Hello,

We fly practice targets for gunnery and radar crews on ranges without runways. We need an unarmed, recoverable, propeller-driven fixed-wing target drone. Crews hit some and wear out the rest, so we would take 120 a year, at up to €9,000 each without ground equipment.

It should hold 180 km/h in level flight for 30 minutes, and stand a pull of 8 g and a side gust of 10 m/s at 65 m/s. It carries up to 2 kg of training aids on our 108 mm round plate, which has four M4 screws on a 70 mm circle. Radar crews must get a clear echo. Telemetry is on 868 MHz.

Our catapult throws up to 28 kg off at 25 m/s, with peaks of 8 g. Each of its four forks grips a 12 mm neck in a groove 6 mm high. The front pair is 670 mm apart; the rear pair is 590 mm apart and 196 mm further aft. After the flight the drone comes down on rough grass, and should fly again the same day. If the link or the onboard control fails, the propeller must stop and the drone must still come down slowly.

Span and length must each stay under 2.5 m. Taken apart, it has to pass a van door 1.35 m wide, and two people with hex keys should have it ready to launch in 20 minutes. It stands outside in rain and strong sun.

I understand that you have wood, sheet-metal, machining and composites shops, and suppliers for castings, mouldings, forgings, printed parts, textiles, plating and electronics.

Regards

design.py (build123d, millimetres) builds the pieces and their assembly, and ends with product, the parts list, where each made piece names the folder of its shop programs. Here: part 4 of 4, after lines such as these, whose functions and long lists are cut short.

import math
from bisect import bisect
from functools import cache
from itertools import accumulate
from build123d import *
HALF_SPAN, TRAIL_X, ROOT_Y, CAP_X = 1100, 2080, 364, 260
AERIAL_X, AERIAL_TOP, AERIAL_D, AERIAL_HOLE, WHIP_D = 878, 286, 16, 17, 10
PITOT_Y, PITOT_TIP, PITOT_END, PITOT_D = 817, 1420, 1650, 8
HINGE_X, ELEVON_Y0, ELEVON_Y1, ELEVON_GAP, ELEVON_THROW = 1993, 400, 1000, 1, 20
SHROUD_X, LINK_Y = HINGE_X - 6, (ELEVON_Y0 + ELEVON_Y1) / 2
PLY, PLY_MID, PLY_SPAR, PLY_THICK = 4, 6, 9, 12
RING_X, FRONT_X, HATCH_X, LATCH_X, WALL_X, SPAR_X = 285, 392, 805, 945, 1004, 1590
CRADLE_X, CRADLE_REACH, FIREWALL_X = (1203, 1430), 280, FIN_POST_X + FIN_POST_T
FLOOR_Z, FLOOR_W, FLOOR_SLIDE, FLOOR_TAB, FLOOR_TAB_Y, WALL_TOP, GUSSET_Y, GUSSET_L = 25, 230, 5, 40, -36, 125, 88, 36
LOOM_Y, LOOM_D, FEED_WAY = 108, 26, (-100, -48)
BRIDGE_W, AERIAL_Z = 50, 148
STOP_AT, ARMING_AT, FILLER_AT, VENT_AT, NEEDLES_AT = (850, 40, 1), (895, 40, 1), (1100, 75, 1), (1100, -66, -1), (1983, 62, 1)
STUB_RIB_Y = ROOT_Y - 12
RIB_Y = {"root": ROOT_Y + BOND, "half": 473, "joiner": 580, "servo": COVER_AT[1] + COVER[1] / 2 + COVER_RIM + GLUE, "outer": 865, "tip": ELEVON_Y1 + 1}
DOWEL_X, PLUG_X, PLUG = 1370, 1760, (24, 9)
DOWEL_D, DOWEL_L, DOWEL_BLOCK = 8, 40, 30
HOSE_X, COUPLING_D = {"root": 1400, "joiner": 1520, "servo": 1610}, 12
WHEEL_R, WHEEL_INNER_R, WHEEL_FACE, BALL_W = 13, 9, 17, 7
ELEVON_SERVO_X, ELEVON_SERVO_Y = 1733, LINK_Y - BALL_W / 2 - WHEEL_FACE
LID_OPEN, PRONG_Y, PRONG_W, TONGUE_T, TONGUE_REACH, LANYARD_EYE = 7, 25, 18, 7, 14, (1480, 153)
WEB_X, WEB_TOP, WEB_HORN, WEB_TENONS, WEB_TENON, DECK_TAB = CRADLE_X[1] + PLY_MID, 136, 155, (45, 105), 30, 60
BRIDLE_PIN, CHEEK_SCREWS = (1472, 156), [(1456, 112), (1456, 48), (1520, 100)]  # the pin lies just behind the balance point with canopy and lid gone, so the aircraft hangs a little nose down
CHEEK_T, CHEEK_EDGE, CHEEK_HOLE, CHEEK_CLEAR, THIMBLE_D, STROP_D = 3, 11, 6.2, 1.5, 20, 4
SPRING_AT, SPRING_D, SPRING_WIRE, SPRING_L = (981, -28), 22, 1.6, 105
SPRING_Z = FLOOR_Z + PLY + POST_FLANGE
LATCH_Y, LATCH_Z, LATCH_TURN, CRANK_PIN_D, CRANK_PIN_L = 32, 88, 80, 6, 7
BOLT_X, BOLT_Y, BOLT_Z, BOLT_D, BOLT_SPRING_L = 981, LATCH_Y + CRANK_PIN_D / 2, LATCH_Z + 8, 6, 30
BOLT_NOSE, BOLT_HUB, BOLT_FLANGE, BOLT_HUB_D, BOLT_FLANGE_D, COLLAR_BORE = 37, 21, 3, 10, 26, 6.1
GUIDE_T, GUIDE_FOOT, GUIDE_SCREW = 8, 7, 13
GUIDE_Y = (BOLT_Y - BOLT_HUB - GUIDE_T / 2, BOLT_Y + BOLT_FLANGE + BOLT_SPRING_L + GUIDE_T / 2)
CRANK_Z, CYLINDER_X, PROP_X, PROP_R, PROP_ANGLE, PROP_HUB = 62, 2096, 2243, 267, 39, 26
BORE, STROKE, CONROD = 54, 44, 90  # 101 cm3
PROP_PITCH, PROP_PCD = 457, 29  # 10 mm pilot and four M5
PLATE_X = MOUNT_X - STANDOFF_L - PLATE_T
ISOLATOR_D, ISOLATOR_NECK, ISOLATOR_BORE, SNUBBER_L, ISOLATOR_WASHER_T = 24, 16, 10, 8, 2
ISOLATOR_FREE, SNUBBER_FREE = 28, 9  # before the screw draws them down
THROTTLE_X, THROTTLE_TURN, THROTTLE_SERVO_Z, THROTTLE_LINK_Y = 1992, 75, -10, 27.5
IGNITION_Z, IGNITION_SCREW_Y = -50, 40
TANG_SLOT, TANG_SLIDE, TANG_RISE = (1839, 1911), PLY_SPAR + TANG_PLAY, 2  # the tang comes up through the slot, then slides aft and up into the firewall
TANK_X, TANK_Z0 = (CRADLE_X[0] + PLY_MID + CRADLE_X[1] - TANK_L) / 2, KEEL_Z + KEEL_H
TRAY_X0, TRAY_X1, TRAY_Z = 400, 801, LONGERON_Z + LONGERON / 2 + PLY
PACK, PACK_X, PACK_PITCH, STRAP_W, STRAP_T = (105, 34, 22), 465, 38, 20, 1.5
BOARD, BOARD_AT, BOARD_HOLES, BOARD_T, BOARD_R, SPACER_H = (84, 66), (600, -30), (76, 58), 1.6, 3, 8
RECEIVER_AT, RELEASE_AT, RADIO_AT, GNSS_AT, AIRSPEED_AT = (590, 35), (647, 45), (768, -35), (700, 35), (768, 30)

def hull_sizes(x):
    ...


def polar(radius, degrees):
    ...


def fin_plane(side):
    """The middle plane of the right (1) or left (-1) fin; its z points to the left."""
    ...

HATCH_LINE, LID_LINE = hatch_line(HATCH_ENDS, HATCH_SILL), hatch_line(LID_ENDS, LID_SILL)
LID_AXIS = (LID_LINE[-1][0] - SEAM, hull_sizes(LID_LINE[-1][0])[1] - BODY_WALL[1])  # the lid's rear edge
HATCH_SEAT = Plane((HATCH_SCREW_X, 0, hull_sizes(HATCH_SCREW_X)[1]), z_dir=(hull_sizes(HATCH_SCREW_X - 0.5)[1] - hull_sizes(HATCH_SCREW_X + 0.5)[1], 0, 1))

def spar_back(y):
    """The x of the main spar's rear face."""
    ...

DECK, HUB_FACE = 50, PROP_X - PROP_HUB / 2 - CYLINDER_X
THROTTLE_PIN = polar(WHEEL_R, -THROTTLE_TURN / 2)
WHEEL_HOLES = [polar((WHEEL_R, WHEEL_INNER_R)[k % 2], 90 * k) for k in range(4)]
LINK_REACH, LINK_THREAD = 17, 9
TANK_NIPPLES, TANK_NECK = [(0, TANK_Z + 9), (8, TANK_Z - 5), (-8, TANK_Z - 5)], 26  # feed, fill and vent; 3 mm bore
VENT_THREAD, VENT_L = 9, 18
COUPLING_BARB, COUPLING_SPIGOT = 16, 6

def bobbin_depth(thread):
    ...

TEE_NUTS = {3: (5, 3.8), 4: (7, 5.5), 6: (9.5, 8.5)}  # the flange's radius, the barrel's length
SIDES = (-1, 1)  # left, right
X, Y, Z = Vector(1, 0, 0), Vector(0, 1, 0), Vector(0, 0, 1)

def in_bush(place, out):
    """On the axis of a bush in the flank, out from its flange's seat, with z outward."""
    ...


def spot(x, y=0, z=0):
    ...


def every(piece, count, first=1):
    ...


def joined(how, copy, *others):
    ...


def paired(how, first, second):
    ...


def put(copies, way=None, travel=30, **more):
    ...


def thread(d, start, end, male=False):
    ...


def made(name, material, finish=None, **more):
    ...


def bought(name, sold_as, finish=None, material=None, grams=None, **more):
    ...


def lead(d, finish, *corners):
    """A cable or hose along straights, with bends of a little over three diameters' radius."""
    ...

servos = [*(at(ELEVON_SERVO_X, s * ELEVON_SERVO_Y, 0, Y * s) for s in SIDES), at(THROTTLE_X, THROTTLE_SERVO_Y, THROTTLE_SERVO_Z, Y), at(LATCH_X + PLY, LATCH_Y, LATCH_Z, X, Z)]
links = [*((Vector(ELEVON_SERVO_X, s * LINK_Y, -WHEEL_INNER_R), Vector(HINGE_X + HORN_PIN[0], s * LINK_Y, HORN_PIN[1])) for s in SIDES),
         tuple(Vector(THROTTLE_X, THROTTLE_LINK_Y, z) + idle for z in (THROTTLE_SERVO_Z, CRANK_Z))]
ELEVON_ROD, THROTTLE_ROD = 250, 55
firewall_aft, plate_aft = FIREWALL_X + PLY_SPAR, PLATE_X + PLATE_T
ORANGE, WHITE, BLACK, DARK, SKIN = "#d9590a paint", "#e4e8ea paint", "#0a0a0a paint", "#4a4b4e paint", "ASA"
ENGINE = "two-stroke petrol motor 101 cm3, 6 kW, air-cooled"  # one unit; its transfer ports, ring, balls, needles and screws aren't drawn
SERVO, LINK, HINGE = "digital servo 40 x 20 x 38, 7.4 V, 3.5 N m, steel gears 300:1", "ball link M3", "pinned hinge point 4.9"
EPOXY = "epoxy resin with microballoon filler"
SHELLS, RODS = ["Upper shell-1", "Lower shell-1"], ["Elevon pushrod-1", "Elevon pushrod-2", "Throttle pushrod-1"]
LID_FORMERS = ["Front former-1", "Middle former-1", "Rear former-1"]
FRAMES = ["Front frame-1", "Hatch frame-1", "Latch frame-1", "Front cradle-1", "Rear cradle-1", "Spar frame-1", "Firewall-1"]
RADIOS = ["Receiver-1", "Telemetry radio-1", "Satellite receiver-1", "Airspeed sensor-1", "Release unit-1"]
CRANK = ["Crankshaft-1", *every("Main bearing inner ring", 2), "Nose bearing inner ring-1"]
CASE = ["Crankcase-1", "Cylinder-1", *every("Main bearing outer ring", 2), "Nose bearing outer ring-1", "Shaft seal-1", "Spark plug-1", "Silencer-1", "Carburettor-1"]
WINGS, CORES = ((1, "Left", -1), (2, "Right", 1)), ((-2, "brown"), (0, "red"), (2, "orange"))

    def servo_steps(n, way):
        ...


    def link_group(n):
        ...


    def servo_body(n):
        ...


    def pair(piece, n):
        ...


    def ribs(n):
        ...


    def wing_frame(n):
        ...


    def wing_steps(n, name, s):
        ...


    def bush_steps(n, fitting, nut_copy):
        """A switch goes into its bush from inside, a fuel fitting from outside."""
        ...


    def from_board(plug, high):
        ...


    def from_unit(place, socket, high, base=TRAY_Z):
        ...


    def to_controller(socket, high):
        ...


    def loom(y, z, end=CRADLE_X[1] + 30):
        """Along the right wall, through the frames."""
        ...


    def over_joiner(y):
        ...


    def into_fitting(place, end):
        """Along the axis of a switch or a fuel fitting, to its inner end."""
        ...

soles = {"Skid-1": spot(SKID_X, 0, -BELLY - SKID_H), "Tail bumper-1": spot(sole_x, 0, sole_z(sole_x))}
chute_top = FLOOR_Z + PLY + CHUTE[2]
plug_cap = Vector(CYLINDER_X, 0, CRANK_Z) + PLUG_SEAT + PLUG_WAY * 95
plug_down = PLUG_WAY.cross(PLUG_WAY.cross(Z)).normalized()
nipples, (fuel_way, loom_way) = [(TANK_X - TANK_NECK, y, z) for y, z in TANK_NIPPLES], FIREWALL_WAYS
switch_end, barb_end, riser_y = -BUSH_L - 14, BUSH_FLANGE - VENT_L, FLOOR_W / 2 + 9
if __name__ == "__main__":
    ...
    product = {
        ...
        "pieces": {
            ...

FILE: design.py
            **{k: v for name in ("Reflector base", "Inner vane", "Outer vane", "Damped plate") for k, v in made(name, "aluminium 5052-H32", "aluminium").items()},
            **made("Trim weight", "mild steel S235", "zinc steel"), **made("Isolator sleeve", "alloy steel 42CrMo4", "zinc steel"), **made("Power board", "FR4"),
            **made("Lid spring", "stainless steel 304", "stainless steel"), **made("Bolt spring", "stainless steel 304", "stainless steel"),

            **bought("Crankcase", ENGINE, DARK, "aluminium", 620), **bought("Cylinder", ENGINE, DARK, "aluminium", 700),
            **bought("Crankshaft", ENGINE, "steel", "steel", 560, threads=[thread(5, (HUB_FACE, *polar(PROP_PCD / 2, PROP_ANGLE + 45 + 90 * k)), (HUB_FACE - 16, *polar(PROP_PCD / 2, PROP_ANGLE + 45 + 90 * k))) for k in range(4)]),
            **bought("Connecting rod", ENGINE, "steel", "steel", 70), **bought("Piston", ENGINE, "aluminium", "aluminium", 110),
            **bought("Main bearing outer ring", ENGINE, "steel", "steel", 44), **bought("Main bearing inner ring", ENGINE, "steel", "steel", 21),
            **bought("Nose bearing outer ring", ENGINE, "steel", "steel", 26), **bought("Nose bearing inner ring", ENGINE, "steel", "steel", 13),
            **bought("Shaft seal", ENGINE, "black rubber", "rubber FKM", 6), **bought("Spark plug", ENGINE, DARK, "steel", 45),
            **bought("Silencer", ENGINE, "#6e6c6c paint", "aluminium", 340), **bought("Carburettor", ENGINE, "aluminium", "aluminium", 170),
            **bought("Throttle", ENGINE, "brass", "brass", 12, threads=[thread(3, (THROTTLE_PIN[0], THROTTLE_LINK_Y - BALL_W / 2, THROTTLE_PIN[1]), (THROTTLE_PIN[0], THROTTLE_LINK_Y - BALL_W / 2 - 3.9, THROTTLE_PIN[1]))]),
            **bought("Propeller", "pusher propeller 21 x 18 inch, carbon", "#242528 plastic", "carbon fibre", 150),
            **bought("Ignition unit", "capacitor ignition unit 7.4 V 0.7 A", "aluminium", "aluminium", 120),
            **bought("Isolator", f"mount cushion {ISOLATOR_D} x {ISOLATOR_FREE} with neck, oil-proof, 60 Shore A", "black rubber", "rubber NBR", 14),
            **bought("Snubber", f"rebound ring {ISOLATOR_D} x {SNUBBER_FREE}, oil-proof, 60 Shore A", "black rubber", "rubber NBR", 4),
            **bought("Isolator washer", f"large washer 6.4 x {ISOLATOR_D} x {ISOLATOR_WASHER_T}", "zinc steel", "steel", 7),
            **bought("Tank", "fuel tank 3 litres with weighted felt pickup", "white plastic", "HDPE", 260),
            **bought("Tank strap", "hook-and-loop strap 20 x 400", "black fabric", "fabric", 10), **bought("Pack strap", "hook-and-loop strap 20 x 200", "black fabric", "fabric", 8),
            **bought("Parachute", "recovery parachute 4.5 m for 28 kg, slider-reefed to open with 4 kN, in its deployment bag, with lanyard, swivel and a steel strop 4 x 1500", "red fabric", "fabric", 1570),
            **bought("Bridle thimble", "solid thimble for 4 mm wire rope", "stainless steel", "stainless steel", 20),
            **{k: v for name, d, grams in (("Cap nut", 4, 2), ("Floor nut", 4, 2), ("Cover nut", 3, 1), ("Lug nut", 6, 3), ("Isolator nut", 6, 3))
               for k, v in bought(name, f"drive-in tee nut M{d}", "zinc steel", "steel", grams, threads=[thread(d, (0, 0, -TEE_NUTS[d][1]), (0, 0, 1))]).items()},
            **bought("Rivet nut", "rivet nut M6, countersunk head", "zinc steel", "steel", 4, threads=[thread(6, (0, 0, 0), (0, 0, -14))]),
            **{k: v for side in ("Left", "Right") for name, grams in (("root bead", 9), ("wing bead", 35)) for k, v in bought(f"{side} {name}", EPOXY, "white plastic", "resin", grams).items()},
            **bought("Servo case", SERVO, "#8c1238 paint", "aluminium", 70), **bought("Servo output", SERVO, "steel", "steel", 5, threads=[thread(3, (0, 0, 15), (0, 0, 7))]),
            **bought("Servo wheel", "servo wheel 33 mm, 25 teeth", "aluminium", "aluminium", 7, threads=[thread(3, (*p, WHEEL_FACE), (*p, 14)) for p in WHEEL_HOLES]),
            **bought("Link ball", LINK, "brass", "brass", 1), **bought("Link socket", LINK, "black plastic", "PA6-GF30", 1, threads=[thread(3, (LINK_REACH, 0, 0), (LINK_REACH - LINK_THREAD - 2, 0, 0))]),
            **bought("Vent nipple", "fuel vent nipple M6 with drip spout, 3 mm bore", "brass", "brass", 7, threads=[thread(6, (0, 0, 0), (0, 0, VENT_THREAD), True)]),
            **bought("Filler valve", "self-closing fuel filler valve M6, 3 mm bore", "brass", "brass", 4, threads=[thread(6, (0, 0, 0), (0, 0, VENT_THREAD), True)]),
            **bought("Hose union", "blind-mate panel plug with O-ring for 3 mm bore hose", "grey plastic", "PA6", 2),
            **bought("Hose socket", "blind-mate panel socket for 3 mm bore hose", "grey plastic", "PA6", 2),
            **bought("Crank sleeve", "spacer sleeve 6 x 3.2 x 7", "brass", "brass", 1),
            **bought("Hinge fork", HINGE, "white plastic", "PA6", 1), **bought("Hinge tongue", HINGE, "white plastic", "PA6", 1),
            **bought("Wing socket", "keyed 6-pole panel socket 15 A", "green plastic", "PA6", 4), **bought("Wing plug", "keyed 6-pole panel plug 15 A", "green plastic", "PA6", 4),
            **bought("Battery pack", "lithium pack 7.4 V 2600 mAh with protection and thermistor", "blue plastic", "plastic", 140),
            **bought("Flight controller", "flight controller 5 to 9 V 2 W, with gyros, accelerometers and barometer", "black plastic", "ABS", 40),
            **bought("Receiver", "radio control receiver 5 V 0.4 W", "black plastic", "ABS", 18), **bought("Telemetry radio", "telemetry radio 868 MHz, 5 V 2 W", "aluminium", "aluminium", 30),
            **bought("Satellite receiver", "satellite receiver with compass 5 V 0.3 W", "black plastic", "ABS", 30), **bought("Airspeed sensor", "airspeed sensor 5 V 0.1 W", "black plastic", "ABS", 12),
            **bought("Aerial", "whip aerial 868 MHz, M6 stud", "black plastic", "TPU", 30, threads=[thread(6, (0, 0, 0), (0, 0, -11), True)]),
            **bought("Release unit", "parachute release unit with its own cell, receiver and watchdog, 7.4 V 5 A", "red plastic", "ABS", 55),
            **{k: v for name, sold_as in (("Stop switch", "sealed toggle switch, two poles, three positions, 30 V 5 A, M6 bush"), ("Arming switch", "sealed locking toggle switch 30 V 5 A, M6 bush"))
               for k, v in bought(name, sold_as, "steel", "steel", 8, threads=[thread(6, (0, 0, 0), (0, 0, -9), True)]).items()},
            **{k: v for name, sold_as, finish, material in (("Board spacer", "spacer M3 x 8, male and female", "brass", "brass"), ("Damper", "rubber mount 8 x 8, M3 stud and M3 tapped", "black rubber", "rubber NR"))
               for k, v in bought(name, sold_as, finish, material, 2, threads=[thread(3, (0, 0, 0), (0, 0, -9), True), thread(3, (0, 0, SPACER_H), (0, 0, SPACER_H - bobbin_depth(3)))]).items()},
            **bought("Fin screw", "ISO7380 M5x16", "blackened steel"),
            **{name: {"bought": size} for size, pieces in {
                "ISO4762 M3x10": ["Throttle servo screw"], "ISO4762 M3x12": ["Servo screw"], "ISO4762 M3x16": ["Guide screw"], "ISO10642 M4x12": ["Hatch screw"],
                "ISO4762 M4x16": ["Floor screw", "Cap screw", "Bearer screw"], "ISO4762 M4x35": ["Trim screw"], "ISO4762 M5x20": ["Post screw"], "ISO4762 M5x40": ["Propeller screw"],
                "ISO4762 M6x20": ["Standoff screw"], "ISO4762 M6x30": ["Bridle screw"], "ISO4762 M6x55": ["Isolator screw"],
                "ISO7380 M3x6": ["Board screw"], "ISO7380 M3x8": ["Wheel screw", "Cover screw"], "ISO7380 M3x10": ["Link screw", "Crank screw"], "ISO7380 M4x12": ["Bracket screw"],
                "ISO7380 M6x20": ["Wing bolt"], "ISO7380 M6x40": ["Lug screw"], "TAPPING 2.9x13": ["Tray screw", "Ignition screw"], "TAPPING 3.5x32": ["Bracket foot screw"],
                "WOOD 4x60": ["Skid screw"], "WOOD 4x30": ["Bumper screw"], "ISO10511 M3": ["Servo nut", "Tray nut", "Guide nut", "Horn nut"], "ISO10511 M4": ["Trim nut"], "ISO7040 M6": ["Bridle nut"],
                "ISO4035 M3": ["Lock nut"], "ISO4035 M6": ["Panel nut", "Vent nut"], "ISO7089 M5": ["Post washer"], "INSERT M4x6": ["Bracket insert"], "INSERT M4x8": ["Hatch insert"], "INSERT M5x8": ["Fin insert"],
                "ISO7380 M3x16": ["Horn screw"], "ISO2338 6x80": ["Latch bolt"], f"ISO2338 {DOWEL_D}x{DOWEL_L}": ["Wing dowel"],
                f"ROD M3x{ELEVON_ROD}": ["Elevon pushrod"], f"ROD M3x{THROTTLE_ROD}": ["Throttle pushrod"]}.items() for name in pieces},
        },
        "bodies": {
            "airframe": [],
            **{f"{name.lower()} elevon": [f"Elevon-{n}", f"Horn-{n}", f"Horn screw-{n}", f"Horn nut-{n}", f"Link ball-{2 * n}", *every("Hinge tongue", 4, 4 * n - 3)] for n, name, _ in WINGS},
            **{f"{name} servo": [*servo_body(n), f"Link ball-{2 * n - 1}", f"Link screw-{n}"] for n, name in enumerate(("left", "right", "throttle"), 1)},
            **{f"{name} rod": [RODS[n - 1], *every("Link socket", 2, 2 * n - 1), *every("Lock nut", 2, 2 * n - 1), *[f"Pushrod sleeve-{n}"] * (n < 3)] for n, name in enumerate(("left", "right", "throttle"), 1)},
            "throttle": ["Throttle-1", "Link ball-6", "Link screw-4"],
            "propeller": [*CRANK, "Propeller-1", "Propeller washer-1", *every("Propeller screw", 4)],
            "connecting rod": ["Connecting rod-1"],
            "piston": ["Piston-1"],
            "latch": [*servo_body(4), "Crank sleeve-1", "Crank screw-1"],
            "bolt": ["Latch bolt-1", "Bolt collar-1"],
            "lid": ["Parachute lid-1", "Lid catch-1", "Lid tongue-1", *LID_FORMERS],
        },
        # Every machine screw without a lock nut has a nylon locking patch. Inserts are melted in, tee nuts have prongs, and the electronic units stick on foam tape;
        "joins": [
            *(join for shell in SHELLS for join in joined(
                "glue", shell, "Nose ring-1", *FRAMES, *every("Stub rib", 2), *every("Stub spar", 2), *every("Seam rail", 2), "Left root bead-1", "Right root bead-1")),
            *joined("glue", "Upper shell-1", "Lower shell-1", "Hood-1", "Intake duct-1", "Bay rim-1", "Hatch sill-1", *every("Panel bush", 3)), *joined("glue", "Lower shell-1", "Keel-1", "Panel bush-4"),
            *joined("glue", "Longeron-1", *FRAMES), *joined("glue", "Longeron-2", *FRAMES), *joined("glue", "Keel-1", *FRAMES[2:6]), *joined("glue", "Hatch sill-1", *FRAMES[:2]),
            *joined("glue", "Bay floor-1", "Spring post-1", "Bay wall-1", *every("Bay gusset", 2)), *joined("glue", "Bay wall-1", *every("Bay gusset", 2)),
            *joined("glue", "Rear cradle-1", *every("Floor cleat", 2)), *paired("press", every("Floor cleat", 2), every("Floor nut", 2)),
            *joined("glue", "Hatch frame-1", "Hatch lug-1", "Bridge plate-1"), *joined("glue", "Latch frame-1", "Bridge plate-1"),
            *joined("glue", "Joiner-1", "Spar frame-1", *every("Stub rib", 2)), *joined("press", "Firewall-1", *every("Isolator nut", 4)),
            *joined("glue", "Bridle web-1", "Rear cradle-1", "Spar frame-1", "Bridle deck-1", "Bay rim-1", *every("Bridle cheek", 2)),
            *joined("glue", "Bridle deck-1", "Rear cradle-1", "Spar frame-1", *every("Longeron", 2)), *joined("glue", "Tail bumper-1", "Firewall-1", "Lower shell-1"),
            *(join for n, name, _ in WINGS for join in (
                *joined("glue", f"Stub rib-{n}", "Rear cradle-1", "Spar frame-1", "Firewall-1", f"Stub spar-{n}", f"Wing socket-{n}"), *joined("glue", f"Seam rail-{n}", *FRAMES[:3]),
                *joined("glue", f"Lug pad-{n}", f"Stub rib-{n}", "Rear cradle-1"), *joined("glue", f"Lug pad-{n + 2}", "Joiner-1", "Spar frame-1"), *joined("press", f"Lug pad-{n}", f"Lug nut-{n}"),
                *joined("glue", f"{name} lower skin-1", f"{name} upper skin-1", f"{name} wing bead-1", f"Cover frame-{n}", *wing_frame(n)),
                *joined("glue", f"{name} upper skin-1", f"{name} wing bead-1", f"Fairing-{n}", *wing_frame(n)),
                *joined("glue", f"Main spar-{n}", *ribs(n)[1:4], *pair("Spar block", n)), *paired("glue", pair("Spar block", n), (f"Root rib-{n}", f"Socket web-{2 * n - 1}")),
                *(join for web in pair("Socket web", n) for join in joined("glue", web, *pair("Socket floor", n))),
                *(join for rib in ribs(n)[:2] for join in joined("glue", rib, *pair("Socket floor", n), *pair("Socket web", n))),
                *joined("glue", f"Servo cover-{n}", f"{name} servo mount-1"), *joined("glue", f"Elevon pushrod-{n}", f"Pushrod sleeve-{n}"),
                *joined("glue", f"Cover frame-{n}", f"Servo rib-{n}"), *joined("press", f"Cover frame-{n}", *every("Cover nut", 6, 6 * n - 5)),
                *joined("glue", f"Root rib-{n}", f"Wing dowel-{n}", f"Wing plug-{n}"), *joined("glue", f"Dowel block-{n}", f"Root rib-{n}", f"Wing dowel-{n}"),
                *joined("glue", f"Half rib-{n}", f"Socket web-{2 * n}"),
                *joined("glue", f"Rear spar-{n}", *ribs(n), *every("Hinge fork", 4, 4 * n - 3)), *joined("glue", f"Elevon-{n}", f"Horn-{n}", *every("Hinge tongue", 4, 4 * n - 3)),
                *(join for face in pair("Fin face", n) for join in joined("glue", face, f"Fin-{n}", f"Fin core-{n}", f"Fin spar-{n}")),
                *joined("tie", f"Tank strap-{n}", *every("Longeron", 2)), *joined("press", f"{name} fin bracket-1", f"Fin insert-{n}", f"Bracket insert-{n}"))),
            *joined("glue", "Pitot rib-1", "Pitot tube-1"), *paired("glue", ("Stub rib-2", "Root rib-2"), ("Hose socket-1", "Hose union-1")), *joined("crimp", "Joiner-1", *every("Rivet nut", 4)),
            *joined("glue", "Nose cap-1", "Cap ring-1"), *joined("press", "Cap ring-1", *every("Cap nut", 4)),
            *joined("glue", "Hatch-1", "Hatch tongue-1", "Hatch boss-1"), *joined("press", "Hatch lug-1", "Hatch insert-1"),
            *joined("glue", "Parachute lid-1", "Lid tongue-1", "Lid catch-1", *LID_FORMERS), *joined("glue", "Spring post-1", "Lid spring-1"),
            *joined("glue", "Latch bolt-1", "Bolt collar-1"), *joined("rests", "Parachute-1", "Bay floor-1"),
            *joined("glue", "Reflector base-1", "Inner vane-1", "Outer vane-1"), *joined("glue", "Tray-1", *RADIOS), *joined("glue", "Damped plate-1", "Flight controller-1"),
            *joined("tie", "Tray-1", *every("Pack strap", 3)), *paired("tie", every("Pack strap", 3), every("Battery pack", 3)), *joined("tie", "Tank-1", *every("Tank strap", 2)),
        ],

        "joints": [
            *({"name": f"{name.lower()} elevon", "type": "hinge", "on": "airframe", "moves": f"{name.lower()} elevon", "at": spot(HINGE_X, s * LINK_Y), "axis": list(Y), "range": [-ELEVON_THROW, ELEVON_THROW]} for _, name, s in WINGS),
            {"name": "propeller", "type": "hinge", "on": "airframe", "moves": "propeller", "at": spot(PROP_X, 0, CRANK_Z), "axis": list(-X)},
            {"name": "throttle", "type": "hinge", "on": "airframe", "moves": "throttle", "at": spot(THROTTLE_X, 0, CRANK_Z), "axis": list(-Y), "range": [0, THROTTLE_TURN]},
            {"name": "latch", "type": "hinge", "on": "airframe", "moves": "latch", "at": spot(LATCH_X + PLY, LATCH_Y, LATCH_Z), "axis": list(-X), "range": [0, LATCH_TURN]},
            {"name": "bolt", "type": "slide", "on": "airframe", "moves": "bolt", "at": spot(BOLT_X, BOLT_Y, BOLT_Z), "axis": list(Y), "range": [0, WHEEL_R]},
            # The lid has no pin. Its spring tips it up about its rear edge; beyond this range the airstream carries it off, and it draws the parachute out
            {"name": "lid", "type": "hinge", "on": "airframe", "moves": "lid", "at": spot(LID_AXIS[0], 0, LID_AXIS[1]), "axis": list(Y), "range": [0, LID_OPEN], "after": {"latch": LATCH_TURN},
             "lifts_off": True, "holds_by": "load"},
            *({"name": f"{name} servo", "type": "hinge", "on": "airframe", "moves": f"{name} servo", "at": list(place.position), "axis": list(Y)} for name, place in zip(("left", "right", "throttle"), servos)),
            *({"name": f"{name} rod", "type": "hinge", "on": f"{name} servo", "moves": f"{name} rod", "at": spot(*link[0]), "axis": list(Y)} for name, link in zip(("left", "right", "throttle"), links)),
            {"name": "connecting rod", "type": "hinge", "on": "propeller", "moves": "connecting rod", "at": spot(CYLINDER_X, 0, CRANK_Z + STROKE / 2), "axis": list(X)},
            {"name": "piston", "type": "slide", "on": "airframe", "moves": "piston", "at": spot(CYLINDER_X, 0, CRANK_Z + STROKE / 2 + CONROD), "axis": list(Z)},
        ],
        "loops": [
            *({"between": [f"{name} rod", body], "at": spot(*link[1]), "axis": list(Y)} for name, body, link in zip(("left", "right", "throttle"), ("left elevon", "right elevon", "throttle"), links)),
            {"between": ["connecting rod", "piston"], "at": spot(CYLINDER_X, 0, CRANK_Z + STROKE / 2 + CONROD), "axis": list(X)},
        ],
        "stops": [{"joint": "lid", "at": 0, "between": ["Parachute lid-1", "Latch frame-1"]}],
        "followers": [{"joint": "bolt", "between": ["Bolt collar-1", "Crank sleeve-1"], "toward": -1}],
        "springs": [
            {"copy": "Lid spring-1", "from": ["airframe", spot(*SPRING_AT, SPRING_Z)], "to": ["lid", spot(*SPRING_AT, SPRING_Z + SPRING_L)]},
            {"copy": "Bolt spring-1", "from": ["bolt", spot(BOLT_X, BOLT_Y + BOLT_FLANGE, BOLT_Z)], "to": ["airframe", spot(BOLT_X, GUIDE_Y[1] - GUIDE_T / 2, BOLT_Z)]},
        ],
        "drives": [
            # The servo gives 3.5 N m at stall and 1.8 for good; wheel and horn gear it down by 1.6 or more over the whole throw
            *({"joint": f"{name.lower()} elevon", "by": [f"Servo case-{n}", f"Servo output-{n}"], "rated": 2.9, "peak": 5.6, "speed": 190} for n, name, _ in WINGS),
            {"joint": "propeller", "by": ["Crankcase-1", "Crankshaft-1"], "rated": 7, "peak": 8.5, "speed": 48000},
            {"joint": "throttle", "by": ["Servo case-3", "Servo output-3"], "rated": 1.8, "peak": 3.5, "speed": 370},
            {"joint": "latch", "by": ["Servo case-4", "Servo output-4"], "rated": 1.8, "peak": 3.5, "speed": 370},
        ],
        # Training aids go on the nose ring, in place of the trim weights
        "tools": [{"on": "Nose ring-1", "at": spot(RING_X), "payload_kg": 2}],
        "balances": True,
        # Control rail: packs 1 and 2, 7.4 V, joined by a 12 A fuse and a pair of diodes each on the power board; 2 A in flight, 10 A with both elevons stalled.
        #   A transistor switches it, which the stop switch's first pole turns off; a broken lead to the switch leaves it on.
        #   Elevon and throttle servos, 4.4 A each at stall: a 5 A fuse, a 5 A plug and a lead of three cores of 0.5 mm2 each; the elevons' part at the wing plugs.
        #   Flight controller, 0.7 A with its units: a 2 A fuse and an eight-core lead, which brings back four pulse signals and the run signal.
        # Release rail: the release unit's own cell, 7.4 V, through the arming switch; 4.4 A at stall to the latch's servo by three cores.
        #   The unit passes on the run signal. At the controller's command, at one from its own receiver, or when the controller's pulses fail,
        #   it drops that signal, which stops the engine, and opens the latch.
        # 5 V rail, 0.6 A, from the flight controller: receiver, telemetry radio, satellite receiver and airspeed sensor, one lead each.
        # Ignition rail: pack 3, 7.4 V, 0.7 A, through a 2 A fuse, the stop switch's second pole and the board's optically isolated switch to the ignition unit.
        #   Either switch stops the engine. The Hall sensor and the plug have their leads from the ignition unit, which sends the speed back.
        # The stop switch has three positions: off, controls, run. A lead of several cores in one sheath is drawn as one cable, without its plugs
        "cables": [
            *(lead(3, "red plastic", (PACK_X + PACK[0] / 2, k * PACK_PITCH, TRAY_Z + 14), (PACK_X + 68, k * PACK_PITCH, TRAY_Z + 14), (PACK_X + 82, k * PACK_PITCH - 12, 22), *from_board(plug, 22)[::-1])
              for k, plug in ((1, "pack A"), (0, "pack B"), (-1, "ignition pack"))),
            lead(4, "grey plastic", *from_board("controller", 30), *to_controller(-2, 30)),
            *(lead(2.5, "black plastic", *from_unit(place, socket, high), *to_controller(k, high))
              for place, socket, k, high in ((RECEIVER_AT, 0, -1, 36), (GNSS_AT, 0, 0, 24), (AIRSPEED_AT, -1, 1, 28), (RADIO_AT, -1, 2, 22))),
            lead(2.5, "black plastic", *from_unit(RADIO_AT, 1, 60), (AERIAL_X, 0, 80), (AERIAL_X, 0, AERIAL_Z - 11)),
            *(lead(3, "red plastic", *from_board(plug, high), (HATCH_X - 40, -50, high), (HATCH_X + 15, 10, high), *((x + k, y, z) for x, y, z in into_fitting(STOP_AT, switch_end)))
              for plug, high, k in (("ignition switch", 56, 2), ("control switch", 60, -2))),
            lead(3, "grey plastic", *from_board("release", 24), *from_unit(RELEASE_AT, -1, 24)[::-1]),
            lead(3, "red plastic", *from_unit(RELEASE_AT, 1, 64), (HATCH_X + 30, 20, 64), *into_fitting(ARMING_AT, switch_end)),
            *(lead(1.5, f"{colour} plastic", *((x + k, y, z) for x, y, z in from_unit(RELEASE_AT, 0, 50 - k)), (HATCH_X + 20, 0, 50 - k), (LATCH_X - 18 + k, LATCH_Y, 30 - k), (LATCH_X - 18 + k, LATCH_Y, LATCH_Z - 30))
              for k, colour in CORES),
            *(lead(3, "orange plastic", *from_board(plug, 42), (720, 90, 42), *loom(y, 6), *over_joiner(63 + 3 * s), (PLUG_X, 20 * s + 20, 0), (PLUG_X, s * (ROOT_Y - 15), 0)) for plug, y, s in (("left", -4, -1), ("right", 4, 1))),
            *(lead(1.5, f"{colour} plastic", (PLUG_X + k, s * (ROOT_Y + 15), 0), (PLUG_X + k, s * 430, 0), (1715 + k, s * 540, 0), (1715 + k, s * (ELEVON_SERVO_Y - 27), 0))
              for s in SIDES for k, colour in CORES),
            lead(3, "orange plastic", *from_board("throttle", 48), (720, 86, 48), *loom(-7, -1), *over_joiner(54), (FIREWALL_X - 40, loom_way[0] + 2, loom_way[1] + 3), (firewall_aft + 4, loom_way[0] + 2, loom_way[1] + 3),
                 (PLATE_X + 8, -15, THROTTLE_SERVO_Z), (THROTTLE_X - 30, -15, THROTTLE_SERVO_Z)),
            lead(3, "red plastic", *from_board("ignition", 54), (720, 82, 54), *loom(-3, -7), *over_joiner(48), (FIREWALL_X - 40, loom_way[0] - 2, loom_way[1] - 2),
                 (firewall_aft + 11, loom_way[0] - 2, loom_way[1] - 2), (firewall_aft + 11, loom_way[0] - 2, IGNITION_Z + 14)),
            lead(2.5, "black plastic", (firewall_aft + 18, -20, IGNITION_Z), (1980, -20, IGNITION_Z), (2130, 0, 10), (2165, 0, CRANK_Z - 28), (CYLINDER_X + 92, 0, CRANK_Z - 28)),
            lead(6, "steel", (firewall_aft + 18, 20, IGNITION_Z), (1975, 20, IGNITION_Z), (2060, 62, 0), (2150, 72, 110), tuple(plug_cap + plug_down * 45), tuple(plug_cap + plug_down * 9.5)),
            # Pitot hose in two lengths; fuel feed, fill line, and a vent line that rises over the tank. Their wire clips aren't drawn
            lead(5, "clear", *from_unit(AIRSPEED_AT, 1, 30), (AIRSPEED_AT[0] - 15, LOOM_Y - 20, 30), (AIRSPEED_AT[0] - 15, LOOM_Y + 5, -3), (HOSE_X["root"], LOOM_Y + 5, -3),
                 (HOSE_X["root"], STUB_RIB_Y - 40, 0), (HOSE_X["root"], STUB_RIB_Y + PLY_MID - COUPLING_BARB, 0)),
            lead(5, "clear", (HOSE_X["root"], RIB_Y["root"] + COUPLING_BARB, 0), (HOSE_X["root"], ROOT_Y + 34, 0), (HOSE_X["joiner"], RIB_Y["joiner"] + 2, 0), (HOSE_X["servo"], RIB_Y["servo"] + 2, 0),
                 (PITOT_END + 24, PITOT_Y - 32, 0), (PITOT_END + 24, PITOT_Y, 0), (PITOT_END, PITOT_Y, 0)),
            lead(6, "yellow plastic", nipples[0], (TANK_X - 50, 0, nipples[0][2]), (TANK_X - 50, *FEED_WAY), (WEB_X + 30, *FEED_WAY), (SPAR_X - 30, -40, -52), (1700, -40, -52), (FIREWALL_X - 50, *fuel_way),
                 (firewall_aft + 4, *fuel_way), (PLATE_X, -60, fuel_way[1]), (THROTTLE_X, -56, CRANK_Z - 6), (THROTTLE_X, -28, CRANK_Z - 6)),
            lead(5, "yellow plastic", nipples[1], *((1140, y, z) for y, z in (TANK_NIPPLES[1], (riser_y, TANK_NIPPLES[1][1]), (riser_y, 36))), *into_fitting(FILLER_AT, barb_end)),
            lead(5, "yellow plastic", nipples[2], *((1140, y, z) for y, z in (TANK_NIPPLES[2], (-riser_y, TANK_NIPPLES[2][1]), (-riser_y, 70))), *((VENT_AT[0], -riser_y, z) for z in (70, 0)), *into_fitting(VENT_AT, barb_end)),
            # The parachute's steel strop, which reaches past silencer and propeller, and the lanyard from the lid to the bag
            lead(STROP_D, "steel", (BRIDLE_PIN[0] - THIMBLE_D / 2 + 1, 0, BRIDLE_PIN[1]), (CRADLE_X[1] - 50, 0, BRIDLE_PIN[1]), (CRADLE_X[1] - 90, 0, chute_top)),
            {"d": 3, "finish": "white fabric", "through": [["lid", spot(LANYARD_EYE[0] - 8, PRONG_Y, LANYARD_EYE[1]), list(-X)], ["airframe", spot(CRADLE_X[1], PRONG_Y, LANYARD_EYE[1]), list(-X)],
                                                          ["airframe", spot(CRADLE_X[1] - 70, PRONG_Y, chute_top), [-1, 0, -1]]]},
        ],
        "order": [
            # Skeleton, bonded into the lower shell
            {"group": "joiner", "steps": [put("Joiner-1"), put(every("Rivet nut", 4), -Z)]},
            {"group": "anchor", "steps": [
                put("Bridle web-1"), put("Bridle deck-1", -Z), put("Bridle cheek-1", -Y), put("Bridle thimble-1", Y), put("Bridle cheek-2", Y), put(every("Bridle screw", 4), Y, 40), put(every("Bridle nut", 4), -Y)]},
            *({"group": f"{group} {n}", "steps": [put(f"{wood}-{n}"), put(f"{tee}-{n}", way)]} for group, wood, tee, way in (("cleat", "Floor cleat", "Floor nut", -Z), ("pad", "Lug pad", "Lug nut", Z)) for n in (1, 2)),
            {"group": "skeleton", "steps": [
                put("Spar frame-1"), put(every("Longeron", 2), -X, 400), put("@anchor", -X, 1250), *(put(name, -X, 1100) for name in FRAMES[4::-1]), put("Firewall-1", X), put("Keel-1", -Z, 40), put("@joiner", X, 60),
                *(step for n, _, s in WINGS for step in (
                    put(f"Seam rail-{n}", Y * s), put(f"Stub rib-{n}", Y * s, 260), put(f"Wing socket-{n}", Y * s), put(f"@cleat {n}", -X), put([f"@pad {n}", f"Lug pad-{n + 2}"], -Z),
                    put(f"Fin post-{n}", Z, 60), put(pair("Post washer", n), X), put(pair("Post screw", n), X), put(f"Stub spar-{n}", Z))),
                put("Hose socket-1", Y), put(every("Isolator nut", 4), -X), put("Ignition unit-1", X), put(every("Ignition screw", 2), X)]},
            put("Lower shell-1"), *bush_steps(4, "Vent nipple-1", "Vent nut-2"),
            put("@skeleton", Z, 300), put(every("Launch lug", 4), -Z), put(every("Lug screw", 4), -Z, 50), put("Skid-1", -Z), put(every("Skid screw", 3), -Z, 70),
            put("Tail bumper-1", path=[[-TANG_SLIDE, 0, -TANG_RISE], [0, 0, -160]]), put(every("Bumper screw", 2), -Z, 40),
            # Latch and equipment, while all is open
            *servo_steps(4, X), put("Crank sleeve-1", X), put("Crank screw-1", X),
            {"group": "bolt", "steps": [put("Latch bolt-1"), put("Bolt collar-1", -Y, 50), put("Bolt spring-1", Y, 50), put("Bolt guide-1", -Y), put("Bolt guide-2", Y)]},
            put("@bolt", X, 50), put(every("Guide screw", 4), X, 50), put(every("Guide nut", 4), -X),
            {"group": "aerial", "steps": [put("Bridge plate-1"), put("Aerial-1", Z), put("Panel nut-1", -Z)]}, put("@aerial", Z, 60),
            {"group": "tray", "steps": [
                put("Tray-1"), put(every("Board spacer", 4) + every("Damper", 4), Z), put(every("Tray nut", 8), -Z), put(["Power board-1", "Damped plate-1"], Z), put(every("Board screw", 8), Z),
                put(["Flight controller-1", *RADIOS], Z), put(every("Battery pack", 3), Z), put(every("Pack strap", 3), in_place="wound")]},
            put("@tray", Z, 250), put(every("Tray screw", 4), Z), put("Hatch lug-1", -X), put("Hatch insert-1", HATCH_SEAT.z_dir),
            {"group": "nose cap", "steps": [put("Cap ring-1"), put(every("Cap nut", 4), -X), put("Nose cap-1", -X)]},
            {"group": "nose", "steps": [
                put("Reflector base-1"), put("Inner vane-1", -X), put("Outer vane-1", -X, 100), put("Nose ring-1", X), *(put(name, X) for name in every("Trim weight", 2)),
                put(every("Trim screw", 4), X, 40), put(every("Trim nut", 4), -X), put("@nose cap", -X, 130), put(every("Cap screw", 4), X)]},
            put("@nose", Z, 200),
            # Upper shell and what it carries
            {"group": "upper shell", "steps": [
                put("Upper shell-1"), put(["Intake duct-1", "Bay rim-1", "Hatch sill-1"], -Z, 200), put("Hood-1", Z, 100),
                *bush_steps(1, "Stop switch-1", "Panel nut-2"), *bush_steps(2, "Arming switch-1", "Panel nut-3"), *bush_steps(3, "Filler valve-1", "Vent nut-1")]},
            put(["Left root bead-1", "Right root bead-1"], in_place="poured"), put("@upper shell", Z, 320),
            *(step for n, name, s in WINGS for step in (
                {"group": f"bracket {n}", "steps": [put(f"{name} fin bracket-1"), put(f"Bracket insert-{n}", Y * s), put(f"Fin insert-{n}", fin_plane(s).z_dir * -s)]},
                put(f"@bracket {n}", Z, 60), put(f"Bracket screw-{n}", Y * s), put(f"Bracket foot screw-{n}", Z, 40))),
            # Tank and floor, through the parachute's bay
            put("Tank-1", Z, 300), put(every("Tank strap", 2), in_place="wound"),
            {"group": "floor", "steps": [put("Bay floor-1"), put(["Bay wall-1", "Spring post-1"], Z), put(every("Bay gusset", 2), Z)]},
            put("@floor", path=[[FLOOR_SLIDE - 0.5, 0, 0], [0, 0, 200]]), put(every("Floor screw", 2), Z), put("Lid spring-1", Z, 100),
            # Engine
            link_group(3),
            {"group": "engine", "steps": [
                put("Engine plate-1"), put("Servo bearer-1", X), put(every("Bearer screw", 2), -X), *servo_steps(3, Y), put(every("Standoff", 4), X), put(every("Standoff screw", 4), -X),
                put([*CASE, *CRANK, "Connecting rod-1", "Piston-1", "Throttle-1"], X, 100), put(every("Standoff screw", 4, 5), X), put("@pushrod 3", path=[[0, 0.5, 0], [0, 0, -150]]), put(every("Link screw", 2, 3), Y),
                put(every("Isolator", 4), -X), put(every("Snubber", 4), X), put(every("Isolator sleeve", 4), -X, 50)]},
            put("@engine", X, 200), put(every("Isolator washer", 4), X), put(every("Isolator screw", 4), X, 60),
            # Outer wings and fins
            *(step for wing in WINGS for step in wing_steps(*wing)),
            # Hatch, parachute, lid and propeller
            {"group": "hatch", "steps": [put("Hatch-1"), put("Hatch tongue-1", -Z, 100), put("Hatch boss-1", -HATCH_SEAT.z_dir)]},
            put("@hatch", turn={"at": spot(HATCH_LINE[0][0], 0, hull_sizes(HATCH_LINE[0][0])[1]), "axis": list(-Y), "angle": 12}, path=[[20, 0, 4], [0, 0, 150]]),
            put("Hatch screw-1", HATCH_SEAT.z_dir),
            put("Parachute-1", Z, 200),
            # The catch is latched first and bonded to the lid in place, so that the two line up
            put("Lid catch-1", Z, 100, aside={"Latch bolt-1": [0, 10, 0], "Bolt collar-1": [0, 10, 0]}),
            {"group": "lid", "steps": [put("Parachute lid-1"), put(["Lid tongue-1", *LID_FORMERS], -Z, 100)]},
            put("@lid", turn={"at": spot(LID_AXIS[0], 0, LID_AXIS[1]), "axis": list(Y), "angle": 14}, path=[[-20, 0, 5], [0, 0, 150]]),
            put("Propeller-1", X, 50), put("Propeller washer-1", X), put(every("Propeller screw", 4), X, 60),
        ],
        "show": [
            {"move": {"throttle": THROTTLE_TURN, "propeller": 720}, "seconds": 1.2},
            {"move": {"left elevon": -ELEVON_THROW, "right elevon": -ELEVON_THROW, "propeller": 1800}, "seconds": 1, "steady": True},
            {"move": {"left elevon": ELEVON_THROW, "propeller": 2880}, "seconds": 1, "steady": True},
            {"move": {"left elevon": -ELEVON_THROW, "right elevon": ELEVON_THROW, "propeller": 3960}, "seconds": 1, "steady": True},
            {"move": {"left elevon": 0, "right elevon": 0, "throttle": 0, "propeller": 4320}, "seconds": 1},
            {"move": {"latch": LATCH_TURN}, "seconds": 0.4},
            {"move": {"lid": LID_OPEN}, "seconds": 0.6},
        ],
        # Take-off mass is budgeted at 22 kg, but piece weights point to about 25.7 kg with fuel and training aids; the fuel's 2.2 kg aren't drawn. Loads: launch at 8 g, the canopy's 4 kN from astern and from above,
        # the full tank in both, and at 65 m/s a pull of 8 g, a side gust of 10 m/s, full elevon and suction on the lid.
        # Landing: 2 kN each on skid and bumper, with half of that along the ground or a quarter across it
        "spec": {"grams": 19800, "size": [None, 2 * HALF_SPAN, None], "volts": 7.4, "hot": {"Cylinder-1": 160, "Silencer-1": 200},
                 "flows": [{"of": "petrol", "bar": 0.2, "in": spot(*in_bush(FILLER_AT, 0).origin), "out": spot(THROTTLE_X, -16, CRANK_Z - 6), "bore": 3}],
                 "loads": [*({"on": "Bridle thimble-1", "newtons": 4000, "way": list(way)} for way in (X, Z)),
                           *({"on": f"Fin spar-{n}", "newtons": 130, "way": list(Y), "at": spot(*fin_plane(s).from_local_coords((1953, 139)))} for n, _, s in WINGS),
                           *({"on": f"Main spar-{n}", "newtons": 500, "way": list(Z), "at": spot(spar_back(677), s * 677)} for n, _, s in WINGS),
                           *({"on": lug, "newtons": 970, "way": list(-X)} for lug in every("Launch lug", 4)),
                           *({"on": foot, "newtons": round(force.length), "way": list(force.normalized()), "at": sole}
                             for foot, sole in soles.items() for force in (Vector(1000, 0, 2000), Vector(-1000, 0, 2000), Vector(0, 500, 2000))),
                           {"on": "Tank-1", "newtons": 200, "way": list(X)}, {"on": "Tank-1", "newtons": 450, "way": list(-X)},
                           *({"joint": f"{name.lower()} elevon", "newton_metres": 2.9} for _, name, _ in WINGS),
                           {"on": "Parachute lid-1", "newtons": 120, "way": list(Z)}]},
    }
